Subject: robot arm for our machine-tending cells

We build cells that load and unload lathes and small machining centres, and we need a six-axis industrial robot arm on its own floor stand. We expect to take 2,000 a year. Arm and stand, without the cabinet, should cost us no more than 10,000 dollars to build.

It must carry 12 kg and reach 1,420 mm from its first axis to the centre of the wrist. Our grippers put up to 22, 22 and 9.8 N m on axes four, five and six. We need 230, 225, 230, 430, 430 and 630 degrees a second from the six axes, and at least 300, 230, 225, 360, 340 and 720 degrees of travel. It should return to a point within 0.1 mm.

The last 500 mm of the arm has to pass through a 200 mm square opening. Gripper hoses and cables must not hang outside there, so we need a clear way of at least 40 mm through the front of the arm and the tool flange. Please also bring one air line and a 24 V signal cable up the arm.

Our fitters' hoist lifts 150 kg, and the arm without its stand must stay under that. The stand should raise the arm at least 200 mm and cover no more than a 600 mm circle of floor.

These interfaces are fixed:
- arm to stand: four M16 on a 250 mm square
- stand to floor: four 20 mm holes on a 400 mm circle
- tool flange: 65 mm h7 outside, 50 mm bore, eight M4 and a 4 mm H7 pin hole on a 58 mm circle
- our cabinet: 200 V servo channels of 10, 10, 4, 2, 2 and 2 A continuous, and 90 V for brakes

The cells are indoors, with coolant splashing the front half of the arm. If power fails, the arm must stop and hold its load.

# The design

**What the stretched arm asks**

The hardest static case is the arm held level at full reach. I split the reach into 150 mm from J1 to J2, a 600 mm lower arm, and a forearm that runs 640 mm forward from a roll axis 200 mm above J3. That gives 150 + 600 + √(640² + 200²) = 1,420 mm.

At J3, the payload asks 12 × 9.81 × 0.67 + 22 = 101 N m. With the forearm, wrist and elbow it comes to about 190 N m. At J2 I estimate 480 to 500 N m. Every kilogram beyond the shoulder counts there, and this decides most of the materials.

**Keeping the front slim and hollow**

The 200 mm opening and the 40 mm passage decide the wrist. A 60 mm frame motor lying on the bend axis is 92 mm long with a 22.5 mm shaft. Beside a 50 mm passage it would reach 25 + 114.5 = 140 mm from the centre line, and the forearm takes 51 mm on the other side. That is 191 mm before any reducer or wall, so this layout loses.

Instead, the J5 and J6 motors lie lengthwise in the forearm, one behind the other, beside a fixed 48 mm guide pipe. Their pinions run forward into a single cheek on one side of the wrist. The other side stays open, and the gripper's lines cross there from the pipe to the hollow flange.

**One arm beside the shoulder**

A fork round the 184 mm wide elbow, with two 85 mm shanks, would be about 350 mm across. I use one arm on one side. The price is a sideways moment: about 46 kg hangs 0.16 m off the shank, or 46 × 9.81 × 0.16 = 72 N m.

A parallelogram could keep the J3 motor down at the shoulder, but its links line up before 180° of travel, and 225° is asked. So the 3.9 kg J3 motor rides on the elbow. At 0.6 m it costs 23 N m at J2.

**Torque and speed, axis by axis**

J1 to J3 use bought cycloidal reducers, for stiffness and low lost motion.

- **J1** has a hollow unit, 32.54:1, behind a 26:102 spur pair, rated at 490 N m with a 1,225 N m peak. The stretched arm has an inertia of about 65 kg m², so reaching 230°/s (4 rad/s) takes 4 × 65 / 1,225 = 0.2 s. The motor then runs at 4,900 rpm of its 5,500.
- **J2** has a 126:1 unit rated at 500 N m. On the cabinet's 10 A the motor holds 10 × 0.6 N m/A × 126 × 0.8 = 605 N m, so the reducer is the limit.
- **J3** has 126:1 and 245 N m against the 190 needed.

For the wrist, large-bore precision reducers would work against the cost aim. Single-start hypoid pairs give 45:1 or 30:1 in one step, and their pinions pass beside the centre. They waste torque. With an estimated 57% through the J5 hypoid and 98% through its spur pair, 0.65 × 30/18 × 45 × 0.57 × 0.98 less 2 N m of drag leaves 25 N m. J4 gets 27 and J6 gets 18 N m, against the grippers' 22, 22 and 9.8. All three axes share one motor size so far.

Crossed-roller bearings carry J4, J5 and J6. Each wrist pinion has a preloaded angular pair for its thrust, and shims set the tooth contact.

**Iron in the turret, aluminium beyond it**

The turret is ductile iron. No axis lifts it, and iron gives it stiffness cheaply. The lower arm is A356-T6 with walls of about 8 mm. Its casting weighs about 8 kg, and iron would add about 13 kg at 0.3 m, or 38 N m, which J2 can't spare.

The reducers' spigots centre the lower arm. Each dowel sits in a radial slot and sets only the angle, so its distance from the spigot's centre, 45 mm at J2 and 32 mm at J3, needs no tight tolerance. Friction carries the torque: at J2, eight M10 bolts at 38 kN hold 8 × 38,000 × 0.15 × 0.045 = 2,050 N m against a peak of 1,250.

**How 2,000 a year shapes the pieces**

Base, turret, lower arm and elbow housing are sand cast, because they are large and need cores. Forearm, wrist castings and smaller housings are gravity die cast, which allows thinner walls. All have draft, and stock where they are milled. The load-bearing aluminium is heat treated to T6.

The hood and the elbow's box cover are 3 mm ABS mouldings in their final colour. Brackets, caps and plates are laser cut. Hubs, shafts, clamp rings and the J6 bearing housing are turned from C45. Spur gears are hobbed, case-hardened 16MnCr5, in five types for ten places. Motors, reducers, hypoid and mitre sets, bearings and seals are bought.

The stand is a welded 200 mm square tube between a 500 mm round floor plate and a 300 mm square top plate.

**Cables that twist instead of bending**

All lines enter at the back of the base and rise through a 50 mm tube in J1. They lie loose over 830 mm, so the joint's turn is spread along them. The cables of the J1 and J2 motors end in the turret. A sleeve takes the rest up the outside of the lower arm to the elbow, where the air line and tool signals end.

The forearm motors have a harness of their own, about 10 mm thick. It winds round the guide pipe inside the 75 mm J4 hub, where the gap is (75 − 48) / 2 = 13.5 mm.

**Stopping**

All six motors have spring-applied brakes. J1 has a steel stop block that bends in a run-away and is then replaced. J2 and J3 have polyurethane buffers 3° past their travel.

**Building and servicing it**

The stand, base, J1 reducer and turret go together first, then the shoulder motors and the lower arm. Elbow and wrist are built on the bench. The harnesses go in while the forearm is empty.

A split coupling joins the J6 gear case to its long shaft. With the coupling off, the J6 motor lifts out with its case through the forearm's side opening. The J5 motor can then be drawn back, once the oil is let down. The wrist joint stays closed.

**Check against the brief**

- Payload: to be tested. J2 is thin, at 480 to 500 N m of 500, and the heavier J4 and J5 motors can take it past that. The supplier must confirm a rating that covers them too.
- Wrist moments: met at J6, but missed at J4 and J5 in their worst poses, which only their peaks of 87 and 82 N m cover, and only briefly. At J4, the motors and the cheek, an estimated 9 kg some 70 mm beside the axis, add 9 × 9.81 × 0.07 = 6 N m to the gripper's 22, against 27. At J5, the J6 gears react through the same joint, and the wrist's own parts, an estimated 2 kg some 50 mm ahead, add 2 × 9.81 × 0.05 = 1 N m. Both full moments at once can so ask 22 + 9.8 + 1 = 33 N m, against 25. That takes (33 + 2) / (30/18 × 45 × 0.57 × 0.98) = 0.84 N m from the motor, and the 57% is an estimate, so J4 and J5 need a motor of 1 N m on the cabinet's 2 A. It will be longer and heavier: the wrist joint must move forward and the box cover go deeper to make room, and J2's load must be worked out again.
- Reach: met, 1,420 mm.
- Speeds: met for each axis alone, with the motors at no more than 4,900 rpm of 5,500 on J1 and J2, 4,830 of 5,000 on J3 and 5,375 of 6,000 in the wrist. Bending J5 also turns the J6 drive, so in the adverse direction the two share 6,000 / 50 × 6 = 720°/s. Full speed on both at once is missed. With J5 at 430, J6 keeps 720 − 430 = 290°/s: is that enough for your cycle?
- Travel: met, with 340, 260, 255, 400, 380 and 900°.
- Return within 0.1 mm: to be tested.
- 200 mm opening: met, about 160 × 118 mm, as long as J4 doesn't turn inside it; the cheek would sweep a circle of about 230 mm.
- Clear way: met, 45 mm in the pipe and 50 mm in the flange.
- Air and signals: met, ending at the elbow.
- Arm mass: met, about 130 kg. The 46 kg stand is lifted separately.
- Stand: met, 220 mm high on a 500 mm circle.
- Fixed interfaces: met in the stand's four M16 on a 250 mm square and four 20 mm holes on a 400 mm circle, and in the flange's 65 mm outside, 50 mm bore, and eight M4 and 4 mm H7 hole on 58 mm. The h7 isn't in the model yet and must go on the flange's drawing. The motors are for 200 V, with 90 V brakes, and J1 and J2 take 8.5 A of their 10. For J3 to J6 the supplier must still confirm the torque on 4 and 2 A.
- Splash: to be tested.
- Holding at power loss: missed at J6, whose thin pinion may break in an emergency stop, as set out below. To be tested on the other axes.
- Cost: not costed; it must be worked out against the 10,000 dollars before release. The hypoid wrist, shared motors and gears, iron turret and sand castings serve it.

Other weak spots remain:
- The J6 hypoid pinion is only 7.4 mm across at its root. I estimate 960 MPa there in an emergency stop, so the gear cutter must round the root and confirm the peak. If it broke, the motor's brake would no longer hold the gripper, so the pair needs a pinion with a thicker root; its size, efficiency and room in the cheek have to be worked out.
- The J5 bearing may see 13 kN; its static rating of about 30 kN needs confirming.
- At the far end of J3's travel the cable sleeve bends to a radius of about 34 mm. That is 4.5 times the 7.6 mm J3 power cable, and moving cables usually ask for at least 7.5 times, or 57 mm. The loop at the elbow must be led wider, and then needs a flex test.
- The foundry must prove the forearm's soundness on the first castings.

The model that follows still has the thin J6 pinion, the weaker J4 and J5 motors and the tight cable loop at the elbow. We can't release it for building until all three are changed. We also need your answer on the wrist speeds before we settle the new J6 pair, because its ratio sets them.

design.py (build123d, millimetres) builds the pieces and their assembly, and ends with product, the parts list, where each made piece names the folder of its shop programs. Its other words: bodies: what moves as one, the first standing still; joins: how the copies of a body hold; joints: a tree, each at 0 in the pose drawn; couples: gears, screws, belts and cables; order: each copy with the way it comes from, and how far; show: about six seconds of the product at work; stands: false if it is held, hung or bolted down; mounted: what a wall, door or bench holds; yearly: how many are made in a year; spec: the ratings, loads, sizes and flows of such a product; drives: what moves each axis; tools: tool points with their payload; unit: two parts of one bought reducer or screw; harnesses: wires and cables with their ends, holds and runs, cut to length. Part 1 of 5:

FILE: design.py
"""Six-axis hollow-wrist robot of 12 kg and 1420 mm, on its pedestal. It faces -Y; its lower arm and wrist cheek lie on the -X side."""

import functools
import math
from typing import NamedTuple

from build123d import *


PX, NX, PY, NY, PZ, NZ = (1, 0, 0), (-1, 0, 0), (0, 1, 0), (0, -1, 0), (0, 0, 1), (0, 0, -1)
SIDE = Plane.YZ  # outlines in (y, z), heights along x
FRONT = Plane.XZ  # outlines in (x, z), heights forward, along -y
PLAN = Plane.XY

# Shop standards
PITCH = {2.5: 0.45, 3: 0.5, 4: 0.7, 5: 0.8, 6: 1, 8: 1.25, 10: 1.5, 12: 1, 15: 1, 16: 2, 25: 1.5, 36: 1.5}  # M12, M15, M25 and M36 are fine threads
TAP_DRILL = {3: 2.5, 4: 3.3, 5: 4.2, 6: 5, 8: 6.8, 10: 8.5, 12: 11, 16: 14, 25: 23.5}
CLEAR = {2.5: 2.9, 3: 3.4, 4: 4.5, 5: 5.5, 6: 6.6, 8: 9, 10: 11, 16: 18}
HEAD = {2.5: 4.5, 3: 5.5, 4: 7, 5: 8.5, 6: 10, 8: 13, 10: 16, 16: 24}  # ISO 4762
BUTTON = {2.5: 4.7, 3: 5.7, 4: 7.6, 5: 9.5, 6: 10.5, 8: 14, 10: 17.5, 16: 28}  # ISO 7380
KEY_SIZE = {2.5: 2, 3: 2.5, 4: 3, 5: 4, 6: 5, 8: 6, 10: 8, 16: 14}
DRAFT, LEAD_IN, DRILL_POINT, BEND_K = 1.5, 0.5, 140, 0.38
BACKLASH = 0.06  # of a module, off each tooth
PLUG, PLUG_SUNK = 6, 1.5  # thread of the taper plugs, and how deep they lie
SLIP = 0.03  # a spigot is so much under its bore
SLOT_PLAY = 1  # a dowel in a slot has so much room toward each end
NIP = 0.3  # a crossed roller ring of the RA series, made 0 / -0.12 wide, stands so far out of its seat: its clamp bears on it alone
SHIM_T = 0.5  # shims come from 0.3 to 0.7 in steps of 0.02, and are chosen for the tooth contact and backlash of each gear pair
TICK_W, TICK_DEPTH = 2, 0.6


# ---------------------------------------------------------------- modelling tools

class Cut(NamedTuple):
    """A machined feature: its mouth lies at `at` and looks along `out`; it goes `depth` in, and clears `over` in front of the mouth."""
    kind: str
    at: tuple
    out: tuple
    d: object = 0
    depth: float = 0
    over: float = 0


def faced(at, out):
    """Everything beyond this plane is milled off."""
    return [Cut("face", tuple(at), out, over=20)]


def pad(at, out, w, h, over, r=10):
    """A flat, w along the first axis of its plane, milled by a cutter of radius r."""
    return [Cut("pad", tuple(at), out, (w, h, r), 0, over)]


def slot(start, end, out, over, r=10):
    """One straight pass of a cutter of radius r."""
    return [Cut("slot", tuple(start), out, (tuple(end), r), 0, over)]


def pocket(spots, out, d, depth, over=0):
    return [Cut("pocket", tuple(p), out, d, depth, over) for p in spots]


def seat(spots, out, d, depth):
    """An H7 bore with a lead-in."""
    return [Cut("seat", tuple(p), out, d, depth) for p in spots]


def bored(spots, out, d, depth):
    """An H7 bore that lies too deep for the chamfer mill; the bearing's own radius leads it in."""
    return [Cut("bore", tuple(p), out, d, depth) for p in spots]


def drilled(spots, out, d, depth, over=0):
    return [Cut("hole", tuple(p), out, d, depth, over) for p in spots]


def tapped(spots, out, m, depth):
    return [Cut("tap", tuple(p), out, m, depth) for p in spots]


def threaded(spots, out, m, depth):
    """A thread in the mouth of a bore."""
    return [Cut("thread", tuple(p), out, m, depth) for p in spots]


def tick(at, out, w=TICK_W, h=TICK_W):
    """A zero mark. It lines up with its mate across the joint when the axis stands at 0."""
    return pad(shifted([at], out, -TICK_DEPTH)[0], out, w, h, TICK_DEPTH + 0.1, TICK_W / 2)


def sunk(spots, out, m, depth):
    """Clearance holes, countersunk for ISO 10642."""
    return drilled(spots, out, CLEAR[m], depth) + [Cut("sink", tuple(p), out, 2.24 * m) for p in spots]


def reamed(spots, out, d, depth):
    """Dowel holes, H7, with a lead-in. On the mill the reamer stops short of the drill."""
    return [Cut("ream", tuple(p), out, d, depth) for p in spots] + [Cut("sink", tuple(p), out, d + 2 * LEAD_IN) for p in spots]


def slotted(at, out, centre, d, depth):
    """A dowel's slot, d H9 wide, with a lead-in. It points at the centre of a spigot, so that the dowel sets only the angle."""
    return [Cut("dowel slot", tuple(at), out, (d, tuple((Vector(at) - Vector(centre)).normalized())), depth)]


def ported(ports):
    """Ways for grease or oil, (mouth, out, length), each tapped for its plug."""
    return [cut for at, out, length in ports for cut in drilled([at] * (length > 13), out, TAP_DRILL[PLUG], length) + tapped([at], out, PLUG, 11)]


def plane_at(at, out):
    """A plane that looks along out. Its first axis is Y if it looks along X, else X."""
    out = Vector(out).normalized()
    first = Vector(PY if abs(out.X) > 0.9 else PX)
    return Plane(Vector(at), first - out * first.dot(out), out)


def ring_of(at, out, pcd, count, first=0):
    """Points on a bolt circle; count may be a list of angles."""
    angles = [first + 360 * k / count for k in range(count)] if isinstance(count, int) else count
    return [tuple(plane_at(at, out).from_local_coords((*polar(pcd / 2, a), 0))) for a in angles]


def polar(r, angle, about=(0, 0)):
    return about[0] + r * math.cos(math.radians(angle)), about[1] + r * math.sin(math.radians(angle))


def shifted(spots, way, by):
    return [tuple(Vector(p) + Vector(way) * by) for p in spots]


def both(half, axis=0):
    """An outline from its half, mirrored in the given coordinate."""
    other = [tuple(-v if i == axis else v for i, v in enumerate(p)) for p in reversed(half) if p[axis]]
    return [*half, *other]


def outline(points, r=0):
    """A closed wire through (x, y) or (x, y, corner radius)."""
    corners = []
    for before, p, after in zip([points[-1], *points], points, [*points[1:], points[0]]):
        here, radius = Vector(p[:2]), p[2] if len(p) > 2 else r
        a, b = (Vector(before[:2]) - here).normalized(), (Vector(after[:2]) - here).normalized()
        half = math.radians(a.get_angle(b)) / 2
        corners.append([here + a * (radius / math.tan(half)), here + (a + b).normalized() * (radius / math.sin(half) - radius), here + b * (radius / math.tan(half))] if radius else [here])
    edges = []
    for corner, following in zip(corners, [*corners[1:], corners[0]]):
        if len(corner) > 1:
            edges.append(Edge.make_three_point_arc(*corner))
        if (corner[-1] - following[0]).length > 1e-6:
            edges.append(Edge.make_line(corner[-1], following[0]))
    return Wire(edges)


def inset(points, by, r=0):
    """The outline with each side moved inward, and its corner radii to suit."""
    turn = math.copysign(1, sum(a[0] * b[1] - a[1] * b[0] for a, b in zip(points, [*points[1:], points[0]])))
    moved = []
    for before, p, after in zip([points[-1], *points], points, [*points[1:], points[0]]):
        here, radius = Vector(p[:2]), p[2] if len(p) > 2 else r
        a, b = (here - Vector(before[:2])).normalized(), (Vector(after[:2]) - here).normalized()
        q = here + Vector(-a.Y - b.Y, a.X + b.X) * (turn * by / (1 + a.dot(b)))
        moved.append((q.X, q.Y, radius and max(radius - by * math.copysign(1, turn * a.cross(b).Z), 1)))
    return moved


def oblong(x0, x1, y0, y1, r=0):
    return [(x0, y0, r), (x1, y0, r), (x1, y1, r), (x0, y1, r)]


def stack(plane, sections, r=0, smooth=False):
    """A loft through (height, outline) on a plane; with r, all its edges are rounded."""
    solid = Solid.make_loft([plane.offset(h) * outline(points) for h, points in sections], not smooth)
    return solid.fillet(r, solid.edges()) if r else solid


def drafted(plane, points, start, end, r=0, slope=DRAFT):
    """An outline drawn from the height start to the height end with draft; r rounds the far edge."""
    solid = stack(plane, [(start, points), (end, inset(points, abs(end - start) * math.tan(math.radians(slope))))])
    return rounded_at(solid, plane, end, r) if r else solid


def rounded_at(solid, plane, height, r):
    """Rounds the edges that lie at one height."""
    return solid.fillet(r, [e for e in solid.edges() if all(abs(plane.to_local_coords(e @ t).Z - height) < 1e-3 for t in (0, 0.5, 1))])


def prism(plane, points, start, end):
    return Solid.extrude(plane.offset(start) * Face(outline(points)), plane.z_dir * (end - start))


def chamfered(profile):
    """A lathe profile of (r, z) or (r, z, chamfer), as plain points."""
    points = []
    for before, p, after in zip([profile[-1], *profile], profile, [*profile[1:], profile[0]]):
        here = Vector(p[:2])
        points += [tuple(here + (Vector(q[:2]) - here).normalized() * p[2])[:2] for q in (before, after)] if len(p) > 2 else [p]
    return points


def turned(profile, at=(0, 0, 0), out=PZ):
    """A profile of (r, z) or (r, z, chamfer), revolved about out."""
    return plane_at(at, out) * Solid.revolve(Plane.XZ * Face(outline(chamfered(profile))), 360, Axis.Z)


def boss(at, out, d, length, r=0, slope=DRAFT):
    """A cone with draft, d across at its root; r rounds its end."""
    tip = d / 2 - length * math.tan(math.radians(slope))
    return plane_at(at, out) * Rot(0, 0, 37) * Solid.revolve(Plane.XZ * Face(outline([(0, 0), (d / 2, 0), (tip, length, r), (0, length)])), 360, Axis.Z)


def tube(bore, d, z0, z1, edge=0):
    """The profile of a plain ring, or of a rod if bore is 0."""
    c = (edge,) if edge else ()
    return [(bore / 2, z0, *(c if bore else ())), (d / 2, z0, *c), (d / 2, z1, *c), (bore / 2, z1, *(c if bore else ()))]


def tap_drill(m, depth):
    """Diameter and full depth of the hole under a thread."""
    return TAP_DRILL[m], depth + 2 * PITCH[m]


def cutter(cut):
    """The room that a machined feature takes."""
    top, point = cut.over + 0.01, math.tan(math.radians(90 - DRILL_POINT / 2))
    if cut.kind in ("face", "pad"):
        w, h, r = cut.d or (2000, 2000, 0)
        return prism(plane_at(cut.at, cut.out), oblong(-w / 2, w / 2, -h / 2, h / 2, r), 0, cut.over)
    if cut.kind == "slot":
        run, r = Vector(cut.d[0]) - Vector(cut.at), cut.d[1]
        return prism(Plane(cut.at, run, cut.out), oblong(-r, run.length + r, -r, r, r), 0, cut.over)
    if cut.kind == "dowel slot":
        levels = [(z, cut.d[0] / 2 + flare) for z, flare in ((-cut.depth, 0), (-LEAD_IN, 0), (top, LEAD_IN + top))]
        return stack(Plane(cut.at, cut.d[1], cut.out), [(z, oblong(-r - SLOT_PLAY, r + SLOT_PLAY, -r, r, r)) for z, r in levels])
    if cut.kind in ("spigot", "groove"):
        return turned(tube(*cut.d, 0, top), cut.at, cut.out)
    r = cut.d / 2
    if cut.kind == "tap":
        d, deep = tap_drill(cut.d, cut.depth)
        side = [(r, top), (r, -cut.depth), (d / 2, -cut.depth), (d / 2, -deep), (0, -deep - d / 2 * point)]
    else:
        side = {**dict.fromkeys(("pocket", "bore", "thread"), [(r, top), (r, -cut.depth), (0, -cut.depth)]),
                "seat": [(r + LEAD_IN + top, top), (r, -LEAD_IN), (r, -cut.depth), (0, -cut.depth)],
                "hole": [(r, top), (r, -cut.depth), (0, -cut.depth - r * point)],
                "ream": [(r, top), (r, -cut.depth), (r - 0.1, -cut.depth), (r - 0.1, -cut.depth - 1), (0, -cut.depth - 1 - r * point)],
                "sink": [(r + top, top), (0, -r)]}[cut.kind]
    return turned([(0, top), *side], cut.at, cut.out)


def machine(cuts):
    """Takes a list of machined features from the piece that is being built."""
    for cut in cuts:
        if cut.kind in ("face", "pad", "slot", "spigot", "groove"):
            add(cutter(cut), mode=Mode.SUBTRACT)
    for kinds in (("pocket",), ("thread",), ("seat", "bore", "sink"), ("hole", "tap", "ream", "dowel slot")):
        if cutters := [cutter(cut) for cut in cuts if cut.kind in kinds]:
            add(cutters, mode=Mode.SUBTRACT)


def gear_outline(module, teeth):
    """Involute teeth of 20 degrees, the first on +X."""
    pitch, angle = module * teeth / 2, math.radians(20)
    base, root, tip = pitch * math.cos(angle), pitch - 1.25 * module, pitch + module
    involute = lambda a: math.tan(a) - a
    half = lambda r: math.degrees((math.pi * module / 2 - BACKLASH * module) / (2 * pitch) + involute(angle) - involute(math.acos(min(base / r, 1))))
    low, edges = max(base, root), []
    for k in range(teeth):
        mid = 360 * k / teeth
        for side in (-1, 1):
            edges.append(Edge.make_three_point_arc(*(polar(r, mid + side * half(r)) for r in (low, pitch, tip))))
            if low > root:
                edges.append(Edge.make_line(polar(root, mid + side * half(low)), polar(low, mid + side * half(low))))
        edges.append(Edge.make_three_point_arc(*(polar(tip, mid + side * half(tip)) for side in (-1, 0, 1))))
        edges.append(Edge.make_three_point_arc(*(polar(root, a) for a in (mid + half(low), mid + 180 / teeth, mid + 360 / teeth - half(low)))))
    return Face(Wire(edges))


class Sheet(NamedTuple):
    """A flat blank with holes (x, y, d), windows, and bends (x, angle) across it; a positive angle folds up."""
    t: float
    edge: object
    holes: tuple = ()
    windows: tuple = ()
    bends: tuple = ()
    radius: float = 0

    def blank(self):
        circle = lambda x, y, d: Pos(x, y) * Wire.make_circle(d / 2)
        rim = outline(self.edge) if isinstance(self.edge, list) else circle(0, 0, self.edge)
        return Face(rim, [circle(*h) for h in self.holes] + [outline(w) for w in self.windows])

    def zone(self, angle):
        return math.radians(abs(angle)) * (self.radius + BEND_K * self.t)

    def place(self, x):
        """Where the leg that holds x of the blank lies after bending."""
        place = Location()
        for line, angle in self.bends:
            if line < x:
                half, pivot = self.zone(angle) / 2, self.t + self.radius if angle > 0 else -self.radius
                place *= Pos(line - half, 0, pivot) * Rot(0, -angle, 0) * Pos(-line - half, 0, -pivot)
        return place


def fold(sheet):
    """Adds the blank, leg by leg and bend by bend, to the piece that is being built."""
    flat, start = Solid.extrude(sheet.blank(), (0, 0, sheet.t)), -1000
    for line, angle in [*sheet.bends, (1000, 0)]:
        end = line - sheet.zone(angle) / 2
        leg = (flat & prism(Plane.XY, oblong(start, end, -1000, 1000), -1, sheet.t + 1)) if sheet.bends else flat
        add(sheet.place(end) * leg)
        if angle:
            pivot = Axis((end, 0, sheet.t + sheet.radius if angle > 0 else -sheet.radius), NY if angle > 0 else PY)
            add([sheet.place(end) * Solid.revolve(f, abs(angle), pivot) for f in leg.faces().filter_by(Axis.X).group_by(Axis.X)[-1]])
        start = 2 * line - end


# ---------------------------------------------------------------- sizes

ORIGIN = (0, 0, 0)

# Links and pose
PEDESTAL_H, SHOULDER_H, SHOULDER_OUT, ARM_L, ELBOW_UP, FORE_L, FLANGE_L = 220, 450, 150, 600, 200, 640, 100
LEAN, DIP, BEND = 41, 3, 90
FOOT = Pos(0, 0, PEDESTAL_H)  # frame of base and turret
ARM = FOOT * Pos(0, -SHOULDER_OUT, SHOULDER_H) * Rot(-LEAN, 0, 0)
ELBOW = ARM * Pos(0, 0, ARM_L) * Rot(LEAN + DIP, 0, 0)
FORE = ELBOW * Pos(0, 0, ELBOW_UP)
WRIST = FORE * Pos(0, -FORE_L, 0)


def ahead(f, spot=(0, 0)):
    """The point f ahead of J3, at (x, z) of the section."""
    return spot[0], -f, spot[1]


def on_j2(x):
    return x, -SHOULDER_OUT, SHOULDER_H


def on_j4(f):
    return 0, -f, ELBOW_UP


class Motor(NamedTuple):
    """A flange servo motor, its shaft along +Z. stator, brake and length are measured back from the flange; shoulder and tip ahead of it. sockets: (x, y, size) for power and encoder."""
    frame: float
    corner: float
    flange: float
    pilot: float
    pilot_l: float
    pcd: float
    screw: int
    stator: float
    brake: float
    length: float
    cap: float
    shaft: float
    shoulder: float
    tip: float
    key: float
    end_screw: int
    sockets: tuple


class Reducer(NamedTuple):
    """A cycloidal reducer. z = 0 is the face of its case on the housing; its output looks along +Z."""
    d: float
    case: float
    spigot: float
    spigot_l: float
    output: float
    case_pcd: float
    case_screw: int
    out_pcd: float
    out_angles: tuple
    wall: float
    outlet_angle: float
    dowel_angle: float


class Hypoid(NamedTuple):
    """A single-start pinion of radius tip, and its ring gear, toothed from r0 to r1. The pinion lies offset beside the ring's axis; a negative offset goes with a left hand."""
    teeth: int
    offset: float
    tip: float
    lead: float
    addendum: float
    r0: float
    r1: float


# Bought drives
LARGE = Motor(130, 165, 12, 110, 5, 145, 8, 95, 135, 175, 90, 19, 8, 36, 6, 6, ((-14, 79.5, 28), (14, 76, 22)))
MEDIUM = Motor(90, 116, 9, 80, 4, 100, 6, 75, 112, 150, 76, 14, 6, 30, 5, 5, ((-26, 49.5, 18), (22, 50.5, 16)))
SMALL = Motor(60, 80, 6, 50, 2.5, 70, 5, 48, 70, 92, 50, 8, 13, 22.5, 2, 3, ((-6.5, 35, 11), (6.5, 35, 11)))
SEALED = SMALL._replace(sockets=((-19, 35, 16), (0, 36, 14)))  # the small motor with screwed IP67 sockets
J2_UNIT = Reducer(165, 37, 124, 10, 54, 151, 6, 90, (35, 72, 108, 145, 215, 252, 288, 325), 24, 128, 0)
J3_UNIT = Reducer(133, 24, 94, 8, 41, 121, 5, 64, (0, 45, 135, 180, 225, 315), 23, 90, 270)
CASE_SCREWS, UNDER_HEAD = 16, 15
J1_RATIO, J2_RATIO, J3_RATIO = 32.54, 126, 126
J4_SET, J5_SET, J6_SET = Hypoid(45, -28, 8.5, 4.6, 1.3, 50, 60), Hypoid(45, 24, 7.5, 3.75, 1.1, 36, 44.5), Hypoid(30, -20, 7, 4.75, 1.5, 23, 31.5)
FLANK, TIP_CLEARANCE, HYPOID_PLAY, MITRE_PLAY = 20, 0.3, 0.01, 0.015  # the play is that of one flank
B6800, B16016, NEEDLES = (10, 19, 5), (80, 125, 14), (16, 22, 12)
B7202, B7203, KM2, KM1 = (15, 35, 11), (17, 40, 12), (15, 25, 5), (12, 22, 4)  # angular contact at 40 degrees, in preloaded back-to-back pairs; their locknuts
J4_BEARING, J5_BEARING, WRIST_BEARING = (100, 116, 8), (70, 90, 10), (60, 76, 8)  # crossed rollers
# Shaft, bore and width of the lip seals
SEALS = {"J1 seal": (56, 70, 8), "J4 front seal": (105, 120, 7), "J4 rear seal": (80, 125, 12), "Shaft seal": (12, 16, 3), "Pipe seal": (48, 58, 4),
         "J5 seal": (75, 83, 4), "J6 rear seal": (55, 63, 5), "J6 front seal": (65, 78, 7)}
CORD, GROOVE_DEPTH, GROOVE_W = 2, 1.6, 2.7  # O-rings
DOWEL_D, DOWEL_L, DOWEL_IN = 5, 12, 8  # under a motor plate or a ring gear, a dowel is pressed in so far

# Spur gears
J1_MODULE, J1_PINION_Z, J1_WHEEL_Z = 1.5, 26, 102
MODULE, PINION_Z, GEAR_Z, WHEEL_Z = 1, 18, 23, 30
GEAR_W, WHEEL_W, WHEEL_L, WHEEL_BORE, WHEEL_KEY, WASHER_T = 10, 9, 12, 12, 3, 1.5
J1_CENTRES, CENTRES = J1_MODULE * (J1_PINION_Z + J1_WHEEL_Z) / 2, MODULE * (PINION_Z + WHEEL_Z) / 2
KEY_RISE = {2: 1, 3: 1.4, 4: 1.8, 5: 2.3, 6: 2.8}  # DIN 6885, depth in the hub
PINION = tube(SMALL.shaft, MODULE * (PINION_Z + 2), 0, GEAR_W, 0.3)
GEAR = tube(SMALL.shaft, MODULE * (GEAR_Z + 2), 0, GEAR_W, 0.3)
WHEEL = [*tube(WHEEL_BORE, MODULE * (WHEEL_Z + 2), 0, WHEEL_W, 0.3)[:3], (9.75, WHEEL_W), (9.75, WHEEL_L, 0.3), (WHEEL_BORE / 2, WHEEL_L, 0.3)]
J1_PINION_L, J1_PINION_HUB, J1_WHEEL_W, J1_WHEEL_BORE, J1_WASHER_T = 29, 15, 12, 70, 3
J1_PINION = [(LARGE.shaft / 2, 0, 0.5), (15.5, 0, 0.5), (15.5, J1_PINION_HUB), *tube(LARGE.shaft, J1_MODULE * (J1_PINION_Z + 2), J1_PINION_HUB, J1_PINION_L, 0.5)[1:]]
J1_WHEEL = tube(J1_WHEEL_BORE, J1_MODULE * (J1_WHEEL_Z + 2), 0, J1_WHEEL_W, 0.5)
J1_WHEEL_SCREWS = ring_of((0, 0, J1_WHEEL_W), PZ, 88, 6)
J1_WHEEL_CUTS = sunk(J1_WHEEL_SCREWS, PZ, 4, J1_WHEEL_W + 1)

# Pedestal
FLOOR_T, TOP_T, TOP_W, COLUMN_W, COLUMN_R = 15, 20, 300, 200, 16
COLUMN_WALL = 8
COLUMN_H = PEDESTAL_H - FLOOR_T - TOP_T
FOOT_BOLTS = [(x, y) for x in (-125, 125) for y in (-125, 125)]
FLOOR_PLATE = Sheet(FLOOR_T, 500, [*((*polar(200, 21 + 90 * k), 20) for k in range(4)), (0, 0, 30)])
FLOOR_PLATE_CUTS = tapped([(-167, 100, FLOOR_T)], PZ, 6, FLOOR_T + 2)  # for an earth lead
TOP_PLATE = Sheet(TOP_T, oblong(-TOP_W / 2, TOP_W / 2, -TOP_W / 2, TOP_W / 2, 8))
PIN_D, PIN_L, FOOT_PINS = 8, 20, [(100, -130), (-100, 130)]  # dowels under the foot and in the arm
TOP_PLATE_CUTS = tapped([(*p, TOP_T) for p in FOOT_BOLTS], PZ, 16, TOP_T + 5) + reamed([(*p, TOP_T) for p in FOOT_PINS], PZ, PIN_D, TOP_T + 1)

# Base
STOCK = 3  # on machined faces of the large castings
BASE_H, BASE_WALL, FOOT_T, FOOT_SEAT, DECK_UNDER, BASE_BACK = 222, 9, 16, 13, 194, 160
BASE_FOOT = both([(147, -147, 16), (147, -76, 25), (135, -54, 25), (135, 54, 25), (145, 86, 25), (145, 147, 16)])
BASE_LOW = both([(72, -143, 30), (131, -61, 30), (131, 61, 30), (72, 141, 30)])
BASE_FLARE = [(z, both([(72 + 0.7 * by, y - 143, 30), (131 - y, -61 - by, 30), (131 - y, 61 + by, 30), (72 + 0.7 * by, 141 - y, 30)])) for z, by, y in ((15, 18, 0), (17.5, 8, 0.2), (22, 2, 0.6), (30, -1, 1.4))]  # the skirt runs out into the four corners
BASE_NECK = both([(49.3, -119, 112), (119, -49.3, 112), (119, 49.3, 112), (49.3, 119, 112)])
BASE_BOX, BASE_BOX_H = oblong(-93, 93, 60, 168, 12), 197
ROOF_UNDER, WINDOW_R = 172, 18  # the box's thick roof carries the J1 stop block, and its window is well rounded for the same blow
BASE_WINDOW = oblong(-70, 70, 42, ROOF_UNDER, WINDOW_R)
J1_CARRIER_Z, J1_SPIGOT, J1_CASE_D, TURRET_Z = 218, 176, 222, 283
TUBE_Z, TUBE_BORE, TUBE_FLANGE, TUBE_TOP, TUBE_O_RING = 213, 50, 84, 322, 59
J1_CARRIER_BOLTS = ring_of((0, 0, J1_CARRIER_Z), PZ, 130, 9)
TUBE_SCREWS = ring_of((0, 0, J1_CARRIER_Z), PZ, 71, 4, 45)
PLATE_SCREWS = [(x, z) for x in (-78, 78) for z in (38, 110, 182)]
STOP_AT, STOP_SCREWS, STOP_FOOT, EARTH_AT = (0, 134, BASE_BOX_H - 2), (-42, 42), 18, (-133, 97, FOOT_SEAT + 1)
J1_OUTLET_ANGLE, J1_OUTLET_Z = 20, 205  # the grease leaves under the reducer
J1_OUTLET, BASE_PORTS = polar(52, J1_OUTLET_ANGLE), [((*polar(120.3, J1_OUTLET_ANGLE), J1_OUTLET_Z), (*polar(1, J1_OUTLET_ANGLE), 0), 68)]
BASE_CUTS = [
    *faced(ORIGIN, NZ), *drilled([(*p, 0) for p in FOOT_BOLTS], NZ, CLEAR[16], FOOT_T + 2), *tapped([(*EARTH_AT[:2], 0)], NZ, 6, FOOT_T + 3), *reamed([(*p, 0) for p in FOOT_PINS], NZ, PIN_D + 0.02, PIN_L / 2 + 0.5),
    *faced((0, 0, BASE_H), PZ), *seat([(0, 0, BASE_H)], PZ, J1_SPIGOT, BASE_H - J1_CARRIER_Z), *seat([(0, 0, J1_CARRIER_Z)], PZ, TUBE_FLANGE, J1_CARRIER_Z - TUBE_Z),
    *pocket([(0, 0, TUBE_Z)], PZ, TUBE_O_RING + CORD + GROOVE_W, GROOVE_DEPTH), *pocket([(*p, FOOT_SEAT) for p in FOOT_BOLTS], PZ, 32, 0, 8), *pad(STOP_AT, PZ, 130, 24, 4), *pocket([EARTH_AT], PZ, 16, 0, 4),
    *drilled([(*J1_OUTLET, J1_CARRIER_Z)], PZ, 6, J1_CARRIER_Z - J1_OUTLET_Z + 3), *tapped(J1_CARRIER_BOLTS, PZ, 10, 17), *tapped([(x, *STOP_AT[1:]) for x in STOP_SCREWS], PZ, 10, STOP_AT[2] - ROOF_UNDER + 4), *tapped(shifted(TUBE_SCREWS, NZ, J1_CARRIER_Z - TUBE_Z), PZ, 4, 9),
    *faced((0, BASE_BACK, 0), PY), *tapped([(x, BASE_BACK, z) for x, z in PLATE_SCREWS], PY, 4, 9.5)]
CABLE_TUBE = [(TUBE_BORE / 2, TUBE_Z, 1), (TUBE_FLANGE / 2 - SLIP / 2, TUBE_Z, 0.5), (TUBE_FLANGE / 2 - SLIP / 2, J1_CARRIER_Z, 0.5), (28, J1_CARRIER_Z), (28, TUBE_TOP, 1), (TUBE_BORE / 2, TUBE_TOP, 1)]
CABLE_TUBE_CUTS = drilled(shifted(TUBE_SCREWS, NZ, J1_CARRIER_Z - TUBE_Z), NZ, CLEAR[4], 6)
# The block bears J1's peak torque at 80 MPa. A run-away bends it at 35 kN, before the base, its screws or the M16 stop bolt give. Its notch is J1's zero mark
STOP_BLOCK = Sheet(20, both([(56, 0, 2), (56, STOP_FOOT, 3), (22, STOP_FOOT, 6), (8, 70, 10), (8, 85, 2), (1.5, 85), (0, 83.5, 0.5)]))
STOP_BLOCK_CUTS = drilled([(x, STOP_FOOT, STOP_BLOCK.t / 2) for x in STOP_SCREWS], PY, CLEAR[10], STOP_FOOT + 1)
CONNECTOR_AT, BATTERY_AT, AIR_AT, FUSE_AT, PANEL_EARTH_AT, PLATE_T = (-46, 134), (30, 132), (-12, 82), (30, 82), (-78, 130), 6
PE_AT, SCREEN_AT = (8, 58), (44, 58)  # earth points inside; like the one outside they are masked from the coat
CONNECTOR_SCREWS = [(CONNECTOR_AT[0] + x, CONNECTOR_AT[1] + z) for x in (-16, 16) for z in (-41.5, 41.5)]  # size 10B housing
BATTERY_SCREWS = [(BATTERY_AT[0] + x, BATTERY_AT[1]) for x in (-35, 35)]
CELLS = [(x, y) for x in (-13.5, 13.5) for y in (-13.5, 13.5)]
CONNECTOR_PLATE = Sheet(PLATE_T, oblong(-85, 85, 31, 189, 6), (),
                        [oblong(x - w, x + w, z - h, z + h, 3) for (x, z), w, h in ((CONNECTOR_AT, 17.5, 33), (BATTERY_AT, 29.5, 29.5))])

# Turret and hood
TURRET_R, TURRET_TOP, SEAM_X, SEAM_LOW_X, J2_CASE_X, TURRET_WALL = 146, 321, 15, 39, -46, 8
J2_MOTOR_X = J2_CASE_X + J2_UNIT.wall
J1_MOTOR_ANGLE, J1_LAND_R = 8, 62  # the land reaches 4.5 past the motor's O-ring
J1_MOTOR_AT = (*polar(J1_CENTRES, J1_MOTOR_ANGLE), 332)
J1_WHEEL_AT, J1_CHAMBER_TOP, J1_BOLT_SEAT, BRACKET_SEAT = 296, 311, 313, 316
J1_CASE_BOLTS = ring_of((0, 0, TURRET_Z), PZ, 204, [55, 130, 152.5, 175, 197.5, 234, 300, 320])
NOSE = [(-241, 389, 12), (-241, 516, 12), (-224, 536, 12)]
TURRET_SIDE = [(-166, TURRET_Z - STOCK, 0), *NOSE, (-106, 541, 20), (-50, 518, 20), (48, 518, 12), (135, 440, 20), (135, TURRET_Z - STOCK, 0)]
TURRET_FAR = [(-163, TURRET_Z - 1.5, 0), (-239, 390, 10), (-239, 509, 12), (-226, 523, 12), (-108, 528, 20), (-54, 506, 20), (44, 506, 12), (132, 428, 20), (132, TURRET_Z - 1.5, 0)]
TURRET_RIM = [(TURRET_R + 1, 304), (TURRET_R - 1, TURRET_TOP - 2, 9), (TURRET_R - 24, TURRET_TOP + 1), (TURRET_R - 24, 340), (TURRET_R + 9, 340), (TURRET_R + 9, 304)]  # rounds the open half of the disc
TURRET_BLEND = [(-38, 312), (-38, 332), (-42, 332), (-43.4, 320, 9), (-56, 318.5), (-56, 312)]
TURRET_ROOM = [(-190, 330, 6), (-232, 391, 6), (-232, 512, 6), (-222, 521, 6), (-104, 524, 12), (-80, 515, 8), (-52, 501, 12), (41, 499, 8), (125, 424, 12), (125, 330, 6)]
DUCT = [(-58, 328, 6), (-58, 496, 6), (38, 496, 8), (123, 420, 12), (123, 328, 6)]
HOOD_SIDE = [(-196, 324, 11.5), *NOSE, (-106, 541, 30), (-50, 568, 30), (47, 577, 12), (52, 524, 8), (108, 492, 12), (135, 440, 20), (135, 324, 12)]  # behind its ridge
HOOD_FRONT = [(-20, 300), (200, 300), (200, 496), (132, 574, 12), (100, 611), (-20, 611)]
HOOD_X, SHELL_WALL, HOOD_SCREW_X = 165, 3, 26
WASHER = {4: (4.3, 9, 0.8), 6: (6.4, 12, 1.6), 10: (10.5, 20, 2), 16: (17, 30, 3)}  # ISO 7089, on the mouldings, and of 300 HV under the main bolts: 175 MPa at most on the castings
EYE_AT, J1_STOP_AT = (-30, -SHOULDER_OUT - 27, 532), (0, -STOP_AT[1], TURRET_Z)
CABLE_EXIT = oblong(10, 84, 360, 440, 25)


def bent(t, radius, legs, angles):
    """Bend lines and blank length for legs that are measured outside."""
    lines, run, before = [], 0, 0
    for leg, angle in zip(legs, angles):
        back, zone = (radius + t) * math.tan(math.radians(abs(angle)) / 2), math.radians(abs(angle)) * (radius + BEND_K * t)
        lines.append((run + leg - before - back + zone / 2, angle))
        run, before = lines[-1][0] + zone / 2, back
    return lines, run + legs[-1] - before


def tie_bracket(height, t, foot, slotted=False):
    """An angle for the harness. Its tongue is notched for a tie round it, or slotted for a tie round its end."""
    bends, length = bent(t, t, (foot, height), (90,))
    notch = [] if slotted else [(length - 11, 16, 1), (length - 11, 11, 1), (length - 4, 11, 1), (length - 4, 16, 1)]
    return Sheet(t, both([(0, 16, 3), *notch, (length, 16, 2)], 1), [(*p, CLEAR[5]) for p in BRACKET_SCREWS], [oblong(length - 11, length - 8, -4, 4, 1)] * slotted, bends, t)


BRACKET_T, BRACKET_FOOT, BASE_BRACKET_FOOT, BRACKET_SCREWS = 3, 22, 28, [(6.5, -9), (6.5, 9)]
BASE_BRACKET_H, TURRET_BRACKET_H, ELBOW_BRACKET_H, WAIST_BRACKET_X = 116, 24, 23, -18
BASE_BRACKET, ELBOW_BRACKET = tie_bracket(BASE_BRACKET_H, 4, BASE_BRACKET_FOOT), tie_bracket(ELBOW_BRACKET_H, 2, BRACKET_FOOT)
TURRET_BRACKET = tie_bracket(TURRET_BRACKET_H, BRACKET_T, BRACKET_FOOT, slotted=True)  # low, so that the arm meets its buffer first
BASE_BRACKET_PLANE = Plane((CONNECTOR_AT[0], 56, PLATE_T), PY, PZ)  # inside the connector plate
WAIST_BRACKET_PLANE = Plane((WAIST_BRACKET_X, -37, 380), PY, PX)
TURRET_BRACKET_PLANE = Plane((-128, 15, BRACKET_SEAT), (*polar(1, 75), 0), PZ)


def bracket_screws(plane):
    return [tuple(plane.from_local_coords((*p, 0))) for p in BRACKET_SCREWS]


CONNECTOR_PLATE_CUTS = [cut for m, spots in ((4, [*CONNECTOR_SCREWS, *BATTERY_SCREWS, PANEL_EARTH_AT, PE_AT, SCREEN_AT]), (5, bracket_screws(BASE_BRACKET_PLANE)), (12, [AIR_AT, FUSE_AT]))
                        for cut in tapped([(*p[:2], 0) for p in spots], NZ, m, PLATE_T + 2)] + drilled([(*p, 0) for p in PLATE_SCREWS], NZ, CLEAR[4], PLATE_T + 1)


def on_wall(points, k, share, x):
    """The place on side k of a hood outline, and the way that the drafted wall looks there."""
    a, b, slope = Vector(0, *points[k][:2]), Vector(0, *points[k + 1][:2]), math.radians(DRAFT)
    out = (b - a).cross(Vector(NX)).normalized()
    return tuple(a + (b - a) * share + Vector(x, 0, 0) - out * ((x - SEAM_X) * math.tan(slope))), tuple(out * math.cos(slope) + Vector(math.sin(slope), 0, 0))


HOOD_FIXINGS = [(5, 0.52, HOOD_SCREW_X), (4, 0.6, HOOD_SCREW_X), (0, 0.62, 54)]
FEED_RIBS, FEED_RIB_W, FEED_RIB_H = (68, 55), 16, 4  # under the hood, ribs of these lengths feed its two upper lugs from the turret's roof
HOOD_SCREWS = [on_wall(HOOD_SIDE, *fixing) for fixing in HOOD_FIXINGS]
HOOD_CUTS = [cut for at, out in HOOD_SCREWS for cut in drilled([at], out, CLEAR[6], SHELL_WALL + 2)]
TURRET_PORTS = [((-64, 12, 319.5), PZ, 9), ((-34, -239.5, 426), NY, 50)]  # the grease goes into J1 and J2 at their motors
# The arm's lug meets a buffer 3 degrees past each end of J2's travel: the arm's angle forward of upright, and the buffer's radius
J2_STOPS, J2_LUG_W, BUFFER_X, BUFFER_D, BUFFER_H, BUFFER_STUD = ((163, 110), (-103, 139)), 40, -64, 28, 20, 12
BUFFER_SEATS = [Plane(Pos(on_j2(BUFFER_X)) * Rot(a, 0, 0) * plane_at((0, -math.copysign(J2_LUG_W / 2 + BUFFER_H, a), r), (-math.tan(math.radians(DRAFT)), math.copysign(1, a), 0)).location) for a, r in J2_STOPS]
TURRET_JIG_CUTS = [*ported(TURRET_PORTS), *(cut for at, out in HOOD_SCREWS for cut in tapped(shifted([at], out, -SHELL_WALL), out, 6, 13)),
                   *(cut for p in BUFFER_SEATS for cut in tapped([p.origin], tuple(p.z_dir), 8, BUFFER_STUD + 2))]
MARK_X, MARK_SCREWS = -146, [(-72, 304), (-54, 304)]
TURRET_CUTS = [
    *faced((0, 0, TURRET_Z), NZ), *seat([(0, 0, TURRET_Z)], NZ, J1_SPIGOT, 8), *pocket([(0, 0, TURRET_Z + 8)], NZ, 161, J1_CHAMBER_TOP - TURRET_Z - 8), *tick((0, TURRET_R - 3, TURRET_Z), NZ, h=12),
    *seat([(0, 0, J1_CHAMBER_TOP)], NZ, *SEALS["J1 seal"][1:]), *drilled(J1_CASE_BOLTS, NZ, CLEAR[10], 40), *tapped([J1_STOP_AT], NZ, 16, 28),
    *pad(shifted([J1_MOTOR_AT], PX, 109.5 - J1_LAND_R)[0], PZ, 220, 216, 8, 40),
    *pocket([J1_MOTOR_AT], PZ, LARGE.pilot, LARGE.pilot_l + 1),  # H7; no chamfer mill reaches under the wall, so the lead-in is on the motor's pilot
    *pocket(shifted([J1_MOTOR_AT], NZ, LARGE.pilot_l + 1), PZ, 46, 38),
    *pocket(shifted(J1_CASE_BOLTS, PZ, J1_BOLT_SEAT - TURRET_Z), PZ, 20, 0, 65), *pad(EYE_AT, PZ, 32, 34, 8),
    *tapped(ring_of(J1_MOTOR_AT, PZ, LARGE.pcd, 4, 45), PZ, LARGE.screw, 15), *tapped([EYE_AT], PZ, 10, 20.5),
    *pad((-133, 26, BRACKET_SEAT), PZ, 62, 40, 5), *tapped(bracket_screws(TURRET_BRACKET_PLANE), PZ, 5, 11.5),
    *pocket([on_j2(J2_CASE_X)], NX, J2_UNIT.d + 7, 0, 6), *seat([on_j2(J2_CASE_X)], NX, J2_UNIT.spigot, J2_UNIT.spigot_l + 1), *pad((MARK_X, -60, 302), NX, 70, 60, 5),
    *tapped(ring_of(on_j2(J2_CASE_X), NX, J2_UNIT.case_pcd, CASE_SCREWS, 180 / CASE_SCREWS), NX, J2_UNIT.case_screw, 12), *tapped([(MARK_X, *p) for p in MARK_SCREWS], NX, 4, 8),
    *pad(on_j2(J2_MOTOR_X), PX, LARGE.frame + 4, LARGE.frame + 4, 4), *seat([on_j2(J2_MOTOR_X)], PX, LARGE.pilot, LARGE.pilot_l + 1),
    *tapped(ring_of(on_j2(J2_MOTOR_X), PX, LARGE.pcd, 4, 45), PX, LARGE.screw, 15), *pad(WAIST_BRACKET_PLANE.origin + (0, 11, 0), PX, 40, 46, 4), *tapped(bracket_screws(WAIST_BRACKET_PLANE), PX, 5, 9.5)]
MARK_PLATE = Sheet(2, [(-46, 312, 2), (-92, 312, 2), (-92, 278, 2), (-46, 288, 2)], [(*p, CLEAR[4]) for p in MARK_SCREWS])
J2_MARK_LUG = oblong(-238.5, -212, 460, 496, 3)

# Lower arm: z, outer x, inner x, half width, chamfer of the inner edges
ARM_FOOT_R, ARM_HEAD_R, ARM_FOOT_X, ARM_HEAD_X, ARM_WALL, CHANNEL, CHANNEL_FLOOR = 80, 65, -84, -120, 8, 32, -173
ARM_ROWS = [(-80, -138, -80.5, 80, 3), (4, -139, -80.5, 80, 3), (76, -172, -80.5, 71, 6), (108, -183, -81, 66, 12), (188, -204, -110, 56, 18), (218, -205, -121, 54, 22),
            (488, -207, -122, 49, 24), (525, -201, -118, 54, 22), (575, -177, -117, 63, 15), (600, -173, -117, 65, 12), (665, -170, -117, 65, 8)]
J2_WEB_X, J2_CAP_X, J3_WEB_X, J3_CAP_X, CAP_T = -116, -131, -151, -168, 2
J2_OUT_X, J3_CASE_X = J2_CASE_X - J2_UNIT.output, -95
J3_OUT_X, J3_MOTOR_X = J3_CASE_X - J3_UNIT.output, J3_CASE_X + J3_UNIT.wall
J2_CAP = Sheet(CAP_T, 134, [(-40, 0, CLEAR[6]), (40, 0, CLEAR[6]), (-22, 28, 14)])
J3_CAP = Sheet(CAP_T, 98, [(0, 0, CLEAR[6])])
J2_CAP_SCREWS = [(J2_CAP_X, y, 0) for y, _, _ in J2_CAP.holes[:2]]
J2_BOLTS = ring_of((J2_WEB_X, 0, 0), NX, J2_UNIT.out_pcd, J2_UNIT.out_angles)
J3_BOLTS = ring_of((J3_WEB_X, 0, ARM_L), NX, J3_UNIT.out_pcd, J3_UNIT.out_angles)
GUARD_X, GUARD_TIES, GUARD_SCREWS = -211, (150, 240, 476, 542), [(y, z) for z in (204, 512) for y in (-31, 31)]
OUTLET_R = 35  # the grease leaves J2 and J3 through carrier and arm, behind the caps
ARM_JOINTS = ((J2_UNIT, J2_WEB_X, J2_OUT_X, 0), (J3_UNIT, J3_WEB_X, J3_OUT_X, ARM_L))
ARM_PORTS = [(*ring_of((web - 2, 0, z), NX, 2 * OUTLET_R, [unit.outlet_angle]), NX, 20) for unit, web, _, z in ARM_JOINTS]
ARM_PINS = [ring_of((face, 0, z), NX, unit.out_pcd, [unit.dowel_angle])[0] for unit, _, face, z in ARM_JOINTS]
# Each carrier's spigot centres the arm, its dowel clocks it in a radial slot, and the bolts carry the torque by friction
ARM_SLOTS = [cut for pin, (*_, face, z) in zip(ARM_PINS, ARM_JOINTS) for cut in slotted(pin, PX, (face, 0, z), PIN_D + 0.02, PIN_L / 2 + 0.5)]
ARM_PAD, J2_LUG_X = oblong(-131, -104, 47, 67, 3), -51
J2_LUG = oblong(-106, J2_LUG_X + 2.5, 92, 152, 2)
ARM_CUTS = [
    *pad((J2_LUG_X, 0, 122), PX, 52, 72, 5), *pocket([(ARM_FOOT_X, 0, 0)], PX, J2_UNIT.d + 9, 0, 5), *seat([(ARM_FOOT_X, 0, 0)], PX, J2_UNIT.spigot, ARM_FOOT_X - J2_OUT_X), *pocket([(ARM_HEAD_X, 0, ARM_L)], PX, J3_UNIT.d + 5, 0, 5),
    *seat([(ARM_HEAD_X, 0, ARM_L)], PX, J3_UNIT.spigot, ARM_HEAD_X - J3_OUT_X), *ARM_SLOTS,
    *tick((ARM_FOOT_X, 3 - ARM_FOOT_R, 0), PX, 10), *tick((ARM_HEAD_X, 10 - ARM_HEAD_R, ARM_L), PX, 10),
    *pocket([(J2_CAP_X, 0, 0)], NX, J2_CAP.edge + 2, 0, 45), *pocket([(J3_CAP_X, 0, ARM_L)], NX, J3_CAP.edge + 2, 0, 30),
    *pocket(J2_BOLTS + J3_BOLTS, NX, 21, 0, 20), *pocket([(GUARD_X, *p) for p in GUARD_SCREWS], NX, 24, 0, 5), *drilled(J2_BOLTS + J3_BOLTS, NX, CLEAR[10], 18), *ported(ARM_PORTS),
    *tapped([*J2_CAP_SCREWS, (J3_CAP_X, 0, ARM_L), *((GUARD_X, *p) for p in GUARD_SCREWS)], NX, 6, 12)]
# The guard's blank runs up the arm. It is placed by its long middle leg.
GUARD = Sheet(2, both([(124, 26, 3), (134, 36, 3), (194, 36, 2), (198, 40, 2), (212, 40, 2), (218, 35, 2), (498, 33, 2), (504, 40, 2), (520, 40, 2), (523, 36), (552, 36, 6)], 1),
              [(z, y, CLEAR[6]) for y, z in GUARD_SCREWS], [oblong(z - 4, z + 4, y - 1.5, y + 1.5, 1) for z in GUARD_TIES for y in (-12, 12)], [(188, -18), (528, 28)], 2)

# Elbow housing: sections from its back to its front, f ahead of J3
ELBOW_BACK, ELBOW_FRONT, NECK_Z, SKIRT_Z = 40, 150, 64, 50
ELBOW_SECTIONS = [(ELBOW_BACK - 2, both([(36, 298, 6), (92, 236, 6), (92, 168, 6), (63, 112, 12), (63, NECK_Z - 4, 3)])),
                  (96, both([(35, 296, 6), (90, 235, 6), (90, 169, 6), (61.5, 113, 12), (61.5, NECK_Z - 2.5, 3)])),
                  (ELBOW_FRONT + 2, both([(31, 276, 6), (80, 232, 6), (80, 171, 6), (60, 114, 12), (60, NECK_Z - 1, 3)]))]
ELBOW_CHEEK = [(67, -67, 64), (-54, -68, 30), (-96, -8, 14), (-94, 86, 6), (-38, 88, 0), (0, 87, 30), (67, 52, 58)]
WEB_Z = NECK_Z - 3.3
ELBOW_WEB = [(-93, WEB_Z, 2), (-55, WEB_Z, 2), (-55, 140, 2), (-72, 140, 2), (-64, 106, 14), (-93, 85, 2)]  # blends the cheek into the neck: 45 MPa under J3's peak torque
# A rib fills the corner between the neck's back and the cheek, which bends to and fro as J1 swings the forearm: its section and its plan
ELBOW_RIB = [(-80, WEB_Z), (-30, WEB_Z), (-30, 72), (-63, 96), (-80, 96)]
ELBOW_RIB_PLAN = [(-85, -ELBOW_BACK), (-32, -ELBOW_BACK), (-65, -22, 45), (-72, 24), (-85, 24)]
J4_SEAT_F, RETAINER_F, RETAINER_D, RING_F, ROOT_F = 130, 138, 144, 100, 153

J4_FLOOR_F = RETAINER_F - NIP
J4_MOTOR_AT, J4_OFFSET, PLATE_5, GEAR_POCKET = (4, -86, 33), 28, 5, 23
J4_PINION_AT = (J4_OFFSET, J4_MOTOR_AT[1], J4_MOTOR_AT[2] + SMALL.shoulder + (GEAR_W - WHEEL_W) / 2)
J4_CASE_Z, J4_SPIGOT, J4_SPIGOT_TOP = J4_MOTOR_AT[2] + PLATE_5, 42, 124
J4_CASE_SCREWS, J4_PLATE_DOWELS = [(-22, -36), (-38, 22), (48, -22), (48, 22)], [(-38, 4), (49, -11)]  # from the motor's axis; the first screw stands clear of its sockets
RETAINER_SCREWS = ring_of((0, 0, ELBOW_FRONT), PZ, 132, 6, 90)
BACK_SCREWS = [polar(78, a) for a in (22.5, 67.5, 112.5, 157.5, 202.5, 337.5)]
LID_SCREWS = [(x, 80) for x in (5, 42)]  # a straight driver passes between the outlets
ELBOW_BRACKET_PLANE = Plane((J3_CASE_X, -79, 67), PZ, NX)
SIDE_HOLES = [(-90, -52, ELBOW_UP + z) for z in (-18, 0, 18)]  # for the user's equipment
# The arm's lug meets a buffer 3 degrees past each end of J3's travel. The buffers stand on the flanks of a lug on the cheek, and their studs bear no load.
# The drive's peak presses with 7.7 kN. A run-away at full speed, 130 J, crushes the buffer, which is then replaced; at 32 kN the lugs bear 140 MPa at most
J3_STOPS, J3_STOP_R, J3_LUG_W = ((-17, 1), (82, -1)), 80, 25  # where the arm's lug then stands, up from straight ahead, and the way that it was going
J3_BUFFER_D, J3_BUFFER_STUD, CHEEK_LUG_H, REDUCER_ROOM = 20, 10, 20.5, J3_UNIT.d + 4
CHEEK_LUG_X = J3_CASE_X - CHEEK_LUG_H
CHEEK_LUG = oblong(CHEEK_LUG_X - 3.5, J3_CASE_X + 5, -32, 100, 2)  # as cast: the jaws hold it while the motor's side is cut


def by_stop(stop, x, r, beyond=0):
    """A point on the seat of a J3 buffer, or beyond it."""
    angle, side = stop
    f, z = polar(J3_LUG_W / 2 + BUFFER_H - beyond, angle + 90 * side, polar(r, angle))
    return x, -f, z


J3_BUFFER_SEATS = [(by_stop(stop, CHEEK_LUG_X + J3_BUFFER_D / 2, J3_STOP_R), tuple(Vector(by_stop(stop, 0, 0, 1)) - Vector(by_stop(stop, 0, 0)))) for stop in J3_STOPS]
CHEEK_CUTS = [*faced((CHEEK_LUG_X, 0, 0), NX), *pocket([(J3_CASE_X, 0, 0)], NX, REDUCER_ROOM, 0, CHEEK_LUG_H + 1), *pad((J3_CASE_X, 22, 10), NX, 116, 180, 6), *pad((J3_CASE_X, -63, -40), NX, 90, 80, CHEEK_LUG_H + 1),
              *(cut for stop in J3_STOPS for cut in slot(*(by_stop(stop, J3_CASE_X, J3_STOP_R + r, 10) for r in (-24, 22)), NX, CHEEK_LUG_H + 1)),
              *pad(ELBOW_BRACKET_PLANE.origin + (0, -5, 13), NX, 44, 28, CHEEK_LUG_H + 1, 4)]
TAIL_F = 56  # the ball bearing on the J4 hub's tail
ELBOW_CUTS = [
    *pad(on_j4(ELBOW_BACK), PY, 210, 210, 4), *pad((28, -ELBOW_BACK, 86), PY, 106, 80, 4), *seat([on_j4(ELBOW_BACK)], PY, B16016[1], TAIL_F + B16016[2] - ELBOW_BACK), *pocket([on_j4(TAIL_F + B16016[2])], PY, 122, 44),
    *tapped([(x, -ELBOW_BACK, ELBOW_UP + z) for x, z in BACK_SCREWS] + [(x, -ELBOW_BACK, z) for x, z in LID_SCREWS], PY, 5, 11),
    *faced(on_j4(ELBOW_FRONT), NY), *seat([on_j4(ELBOW_FRONT)], NY, RETAINER_D, ELBOW_FRONT - J4_FLOOR_F), *pocket([on_j4(J4_FLOOR_F)], NY, J4_BEARING[1] + 2 * GROOVE_W, GROOVE_DEPTH - NIP),
    *seat([on_j4(RETAINER_F - GROOVE_DEPTH)], NY, J4_BEARING[1], J4_BEARING[2] - GROOVE_DEPTH),
    *tapped([(x, -J4_FLOOR_F, ELBOW_UP + z) for x, z, _ in RETAINER_SCREWS], NY, 4, 10),
    *pad((12, -80, NECK_Z), NZ, 122, 104, 5), *seat([(*J4_PINION_AT[:2], NECK_Z)], NZ, J4_SPIGOT, J4_SPIGOT_TOP + 1 - NECK_Z),
    *pocket([(*J4_PINION_AT[:2], J4_SPIGOT_TOP + 1)], NZ, 25, 32), *tapped([(J4_MOTOR_AT[0] + x, J4_MOTOR_AT[1] + y, NECK_Z) for x, y in J4_CASE_SCREWS], NZ, 5, 11),
    *pad((J3_MOTOR_X, 0, 0), PX, MEDIUM.frame + 2, MEDIUM.frame + 2, 4), *seat([(J3_MOTOR_X, 0, 0)], PX, MEDIUM.pilot, MEDIUM.pilot_l + 1),
    *pocket([(J3_MOTOR_X - MEDIUM.pilot_l - 1, 0, 0)], PX, 44, 10),
    *tapped(ring_of((J3_MOTOR_X, 0, 0), PX, MEDIUM.pcd, 4, 45), PX, MEDIUM.screw, 10.5),
    *CHEEK_CUTS, *seat([(J3_CASE_X, 0, 0)], NX, J3_UNIT.spigot, J3_UNIT.spigot_l + 1), *pad(SIDE_HOLES[1], NX, 30, 90, 4),
    *tapped(ring_of((J3_CASE_X, 0, 0), NX, J3_UNIT.case_pcd, CASE_SCREWS, 180 / CASE_SCREWS) + SIDE_HOLES + bracket_screws(ELBOW_BRACKET_PLANE), NX, 5, 11.5)]
RETAINER = [(55, RETAINER_F, 0.5), (RETAINER_D / 2 - 0.08, RETAINER_F, 0.5), (RETAINER_D / 2 - 0.08, ELBOW_FRONT, 0.5), (60, ELBOW_FRONT, 0.5), (60, ELBOW_FRONT - 7.5), (55, ELBOW_FRONT - 7.5)]
RETAINER_CUTS = [*pocket(RETAINER_SCREWS, PZ, 8, 4.5), *drilled(RETAINER_SCREWS, PZ, CLEAR[4], 13), *tick((66, 0, ELBOW_FRONT), PZ, 9)]
HUB_BORE, HUB_F, ROOT_SPIGOT = 75, 108, 80
J4_HUB = [(HUB_BORE / 2, 48, 1), (39, 48), (40, 51), (40, HUB_F), (50, HUB_F, 0.5), (50, RETAINER_F), (52.5, RETAINER_F), (52.5, ROOT_F - 3), (51.5, ROOT_F),
          (ROOT_SPIGOT / 2 - SLIP / 2, ROOT_F), (ROOT_SPIGOT / 2 - SLIP / 2, ROOT_F + 3, 0.5), (HUB_BORE / 2, ROOT_F + 3, 1)]
ROOT_SCREWS = [polar(45, 15 + 30 * k) for k in range(12)]
J4_HUB_CUTS = drilled([(*p, ROOT_F) for p in ROOT_SCREWS], PZ, CLEAR[5], ROOT_F - HUB_F + 1)
J4_SHIM = Sheet(SHIM_T, 107, [(0, 0, J4_BEARING[0] + 0.3)])
# The J4 pinion housing stands on its motor plate, about the motor's axis
J4_CASE_H, J4_CASE_TOP = NECK_Z - J4_CASE_Z, J4_SPIGOT_TOP - J4_CASE_Z
J4_CASE_EDGE = [(-31, -43, 6), (-14, -43, 6), (-4, -31, 6), (55, -31, 8), (55, 31, 8), (-45, 31, 8), (-45, -4, 6), (-31, -10, 4)]
SMALL_SCREWS = [polar(SMALL.pcd / 2, 45 + 90 * k) for k in range(4)]
J4_BEARINGS_Z = WHEEL_L + 0.5 + KM2[2], J4_SPIGOT_TOP - J4_PINION_AT[2] - B7202[2]  # along the pinion
J4_SPACER = tube(B7202[0] + 0.2, 20, J4_BEARINGS_Z[0] + B7202[2], J4_BEARINGS_Z[1], 0.2)  # between the inner rings, faced to give their preload
J4_DRAIN = [((54.8, 0, 10), PX, 15)]
J4_CASE_CUTS = [
    *faced(ORIGIN, NZ), *pocket([ORIGIN], NZ, 24, GEAR_POCKET), *pocket([(CENTRES, 0, 0)], NZ, B7202[1] + 3, 20),
    *seat([(CENTRES, 0, 20)], NZ, B7202[1], J4_PINION_AT[2] + J4_BEARINGS_Z[0] + B7202[2] - J4_CASE_Z - 20),
    *drilled([(*p, 0) for p in J4_CASE_SCREWS], NZ, CLEAR[5], J4_CASE_H + 3), *tapped([(*p, 0) for p in SMALL_SCREWS], NZ, SMALL.screw, 11), *reamed([(*p, 0) for p in J4_PLATE_DOWELS], NZ, DOWEL_D, DOWEL_IN),
    *faced((0, 0, J4_CASE_TOP), PZ), Cut("spigot", (CENTRES, 0, J4_CASE_H), PZ, (J4_SPIGOT - SLIP, 160), 0, J4_CASE_TOP - J4_CASE_H), *seat([(CENTRES, 0, J4_CASE_TOP)], PZ, B7202[1], B7202[2] + SHIM_T)]


def motor_seat(at, dowels):
    """A motor plate's holes. The H7 seat for the pilot and the dowel holes are cut in one set-up, and hold the gears' centres to 0.04"""
    return [*seat([(*at, PLATE_5)], PZ, SMALL.pilot, PLATE_5 + 0.5), *reamed([(*p, PLATE_5) for p in dowels], PZ, DOWEL_D + 0.02, PLATE_5 + 0.5),
            *drilled([(at[0] + x, at[1] + y, PLATE_5) for x, y in SMALL_SCREWS], PZ, CLEAR[SMALL.screw], PLATE_5 + 0.5)]


J4_PLATE = Sheet(PLATE_5, J4_CASE_EDGE, [(0, 0, SMALL.pilot - 2), *((*p, CLEAR[5]) for p in J4_CASE_SCREWS)])
J4_PLATE_CUTS = motor_seat((0, 0), J4_PLATE_DOWELS)
PIPE_D, PIPE_STOCK, PIPE_WALL, BACK_F, BACK_SCREW_F = 48, 48.3, 1.6, -4, 33  # DN 40 tube, ground outside
BACK_EDGE = both([(35, 96, 6), (90, 35, 6), (90, -32, 6), (62, -87, 12)])
BACK_CROWN = both([(20, 58, 6), (56, 20, 6), (56, -24, 6), (36, -72, 12)])
BACK_COVER_CUTS = [*faced(ahead(ELBOW_BACK), NY), *drilled([ahead(ELBOW_BACK, p) for p in BACK_SCREWS], NY, CLEAR[5], 9),
                   *pocket([ahead(BACK_SCREW_F, p) for p in BACK_SCREWS], PY, 10, 0, 30), *seat([ahead(BACK_F)], PY, PIPE_D - 0.08, 14)]
SOCKET_AT, SOCKET_THREAD, PIPE_NOSE = (-8, -48), 25, (0.3, 2)  # the socket of the forearm's harness; the taper that finds the bush
SOCKET_BACK, SOCKET_NOSE, PLUG_FROM, PLUG_OUTLET = -12, (23, 20), 8, (34, 0, 40)
BACK_COVER_JIG_CUTS = tapped([ahead(BACK_F, SOCKET_AT)], PY, SOCKET_THREAD, 12)
# The box cover is drawn downward from its rim
RIM_Z, BOX_FLOOR, BOX_BACK = 62, -66, 80
BOX_PLAN = [(-46, -124, 5), (86, -124, 5), (88, BOX_BACK, 8), (-68, BOX_BACK, 5), (-68, -58, 5), (-46, -62, 5)]
BOX_FLARE, BOX_FLARE_SIDE = oblong(-88, 89, -153.4, -100, 4), [(-191.4, 100), (-123, -3), (0, -3), (0, 100)]
BOX_SCREWS, BOX_NOTCHES = [(x, 56) for x in (-28, 46)], [(-84, -68, 48)]
BOX_SLOPE = math.radians(DRAFT)
BOX_FRONT_OUT, BOX_BACK_OUT = ((0, way * math.cos(BOX_SLOPE), -math.sin(BOX_SLOPE)) for way in (-1, 1))
BOX_FRONT_SCREWS = [(x, BOX_FLARE[0][1] + (RIM_Z - z) * math.tan(BOX_SLOPE), z) for x, z in BOX_SCREWS]
BOX_BACK_SCREWS = [(x, BOX_BACK - 14 * math.tan(BOX_SLOPE), RIM_Z - 14) for x in (-40, 60)]
BOX_CUTS = [*drilled(BOX_FRONT_SCREWS, BOX_FRONT_OUT, CLEAR[4], 5), *drilled(BOX_BACK_SCREWS, BOX_BACK_OUT, CLEAR[4], 5),
            *drilled([(x, -108, BOX_FLOOR) for x in (-30, 70)] + [(-55, 22, BOX_FLOOR), (70, 22, BOX_FLOOR)], NZ, 8, 5),  # drains
            *drilled([(x, -126, 1.5) for x in (-47, 79)], (0, -0.833, -0.553), 4, 5, 0.5)]  # weep holes in the flare
ELBOW_PORTS = [((-81.5, 67, 0), PY, 47), ((90.5, -85, ELBOW_UP + 20), PX, 35)]  # J3's grease inlet, and J4's oil level
ELBOW_JIG_CUTS = [*ported(ELBOW_PORTS), *tapped(shifted(BOX_FRONT_SCREWS, BOX_FRONT_OUT, -SHELL_WALL), BOX_FRONT_OUT, 4, 9), *(cut for at, out in J3_BUFFER_SEATS for cut in tapped([at], out, 6, J3_BUFFER_STUD + 2))]
# The lid's blank runs down the housing's back, over the J3 motor and down inside the box cover
LID_T, LID_TOP, LID_Z, OUTLETS, OUTLET_Y = 4, 88, 63, (20, 55), 56
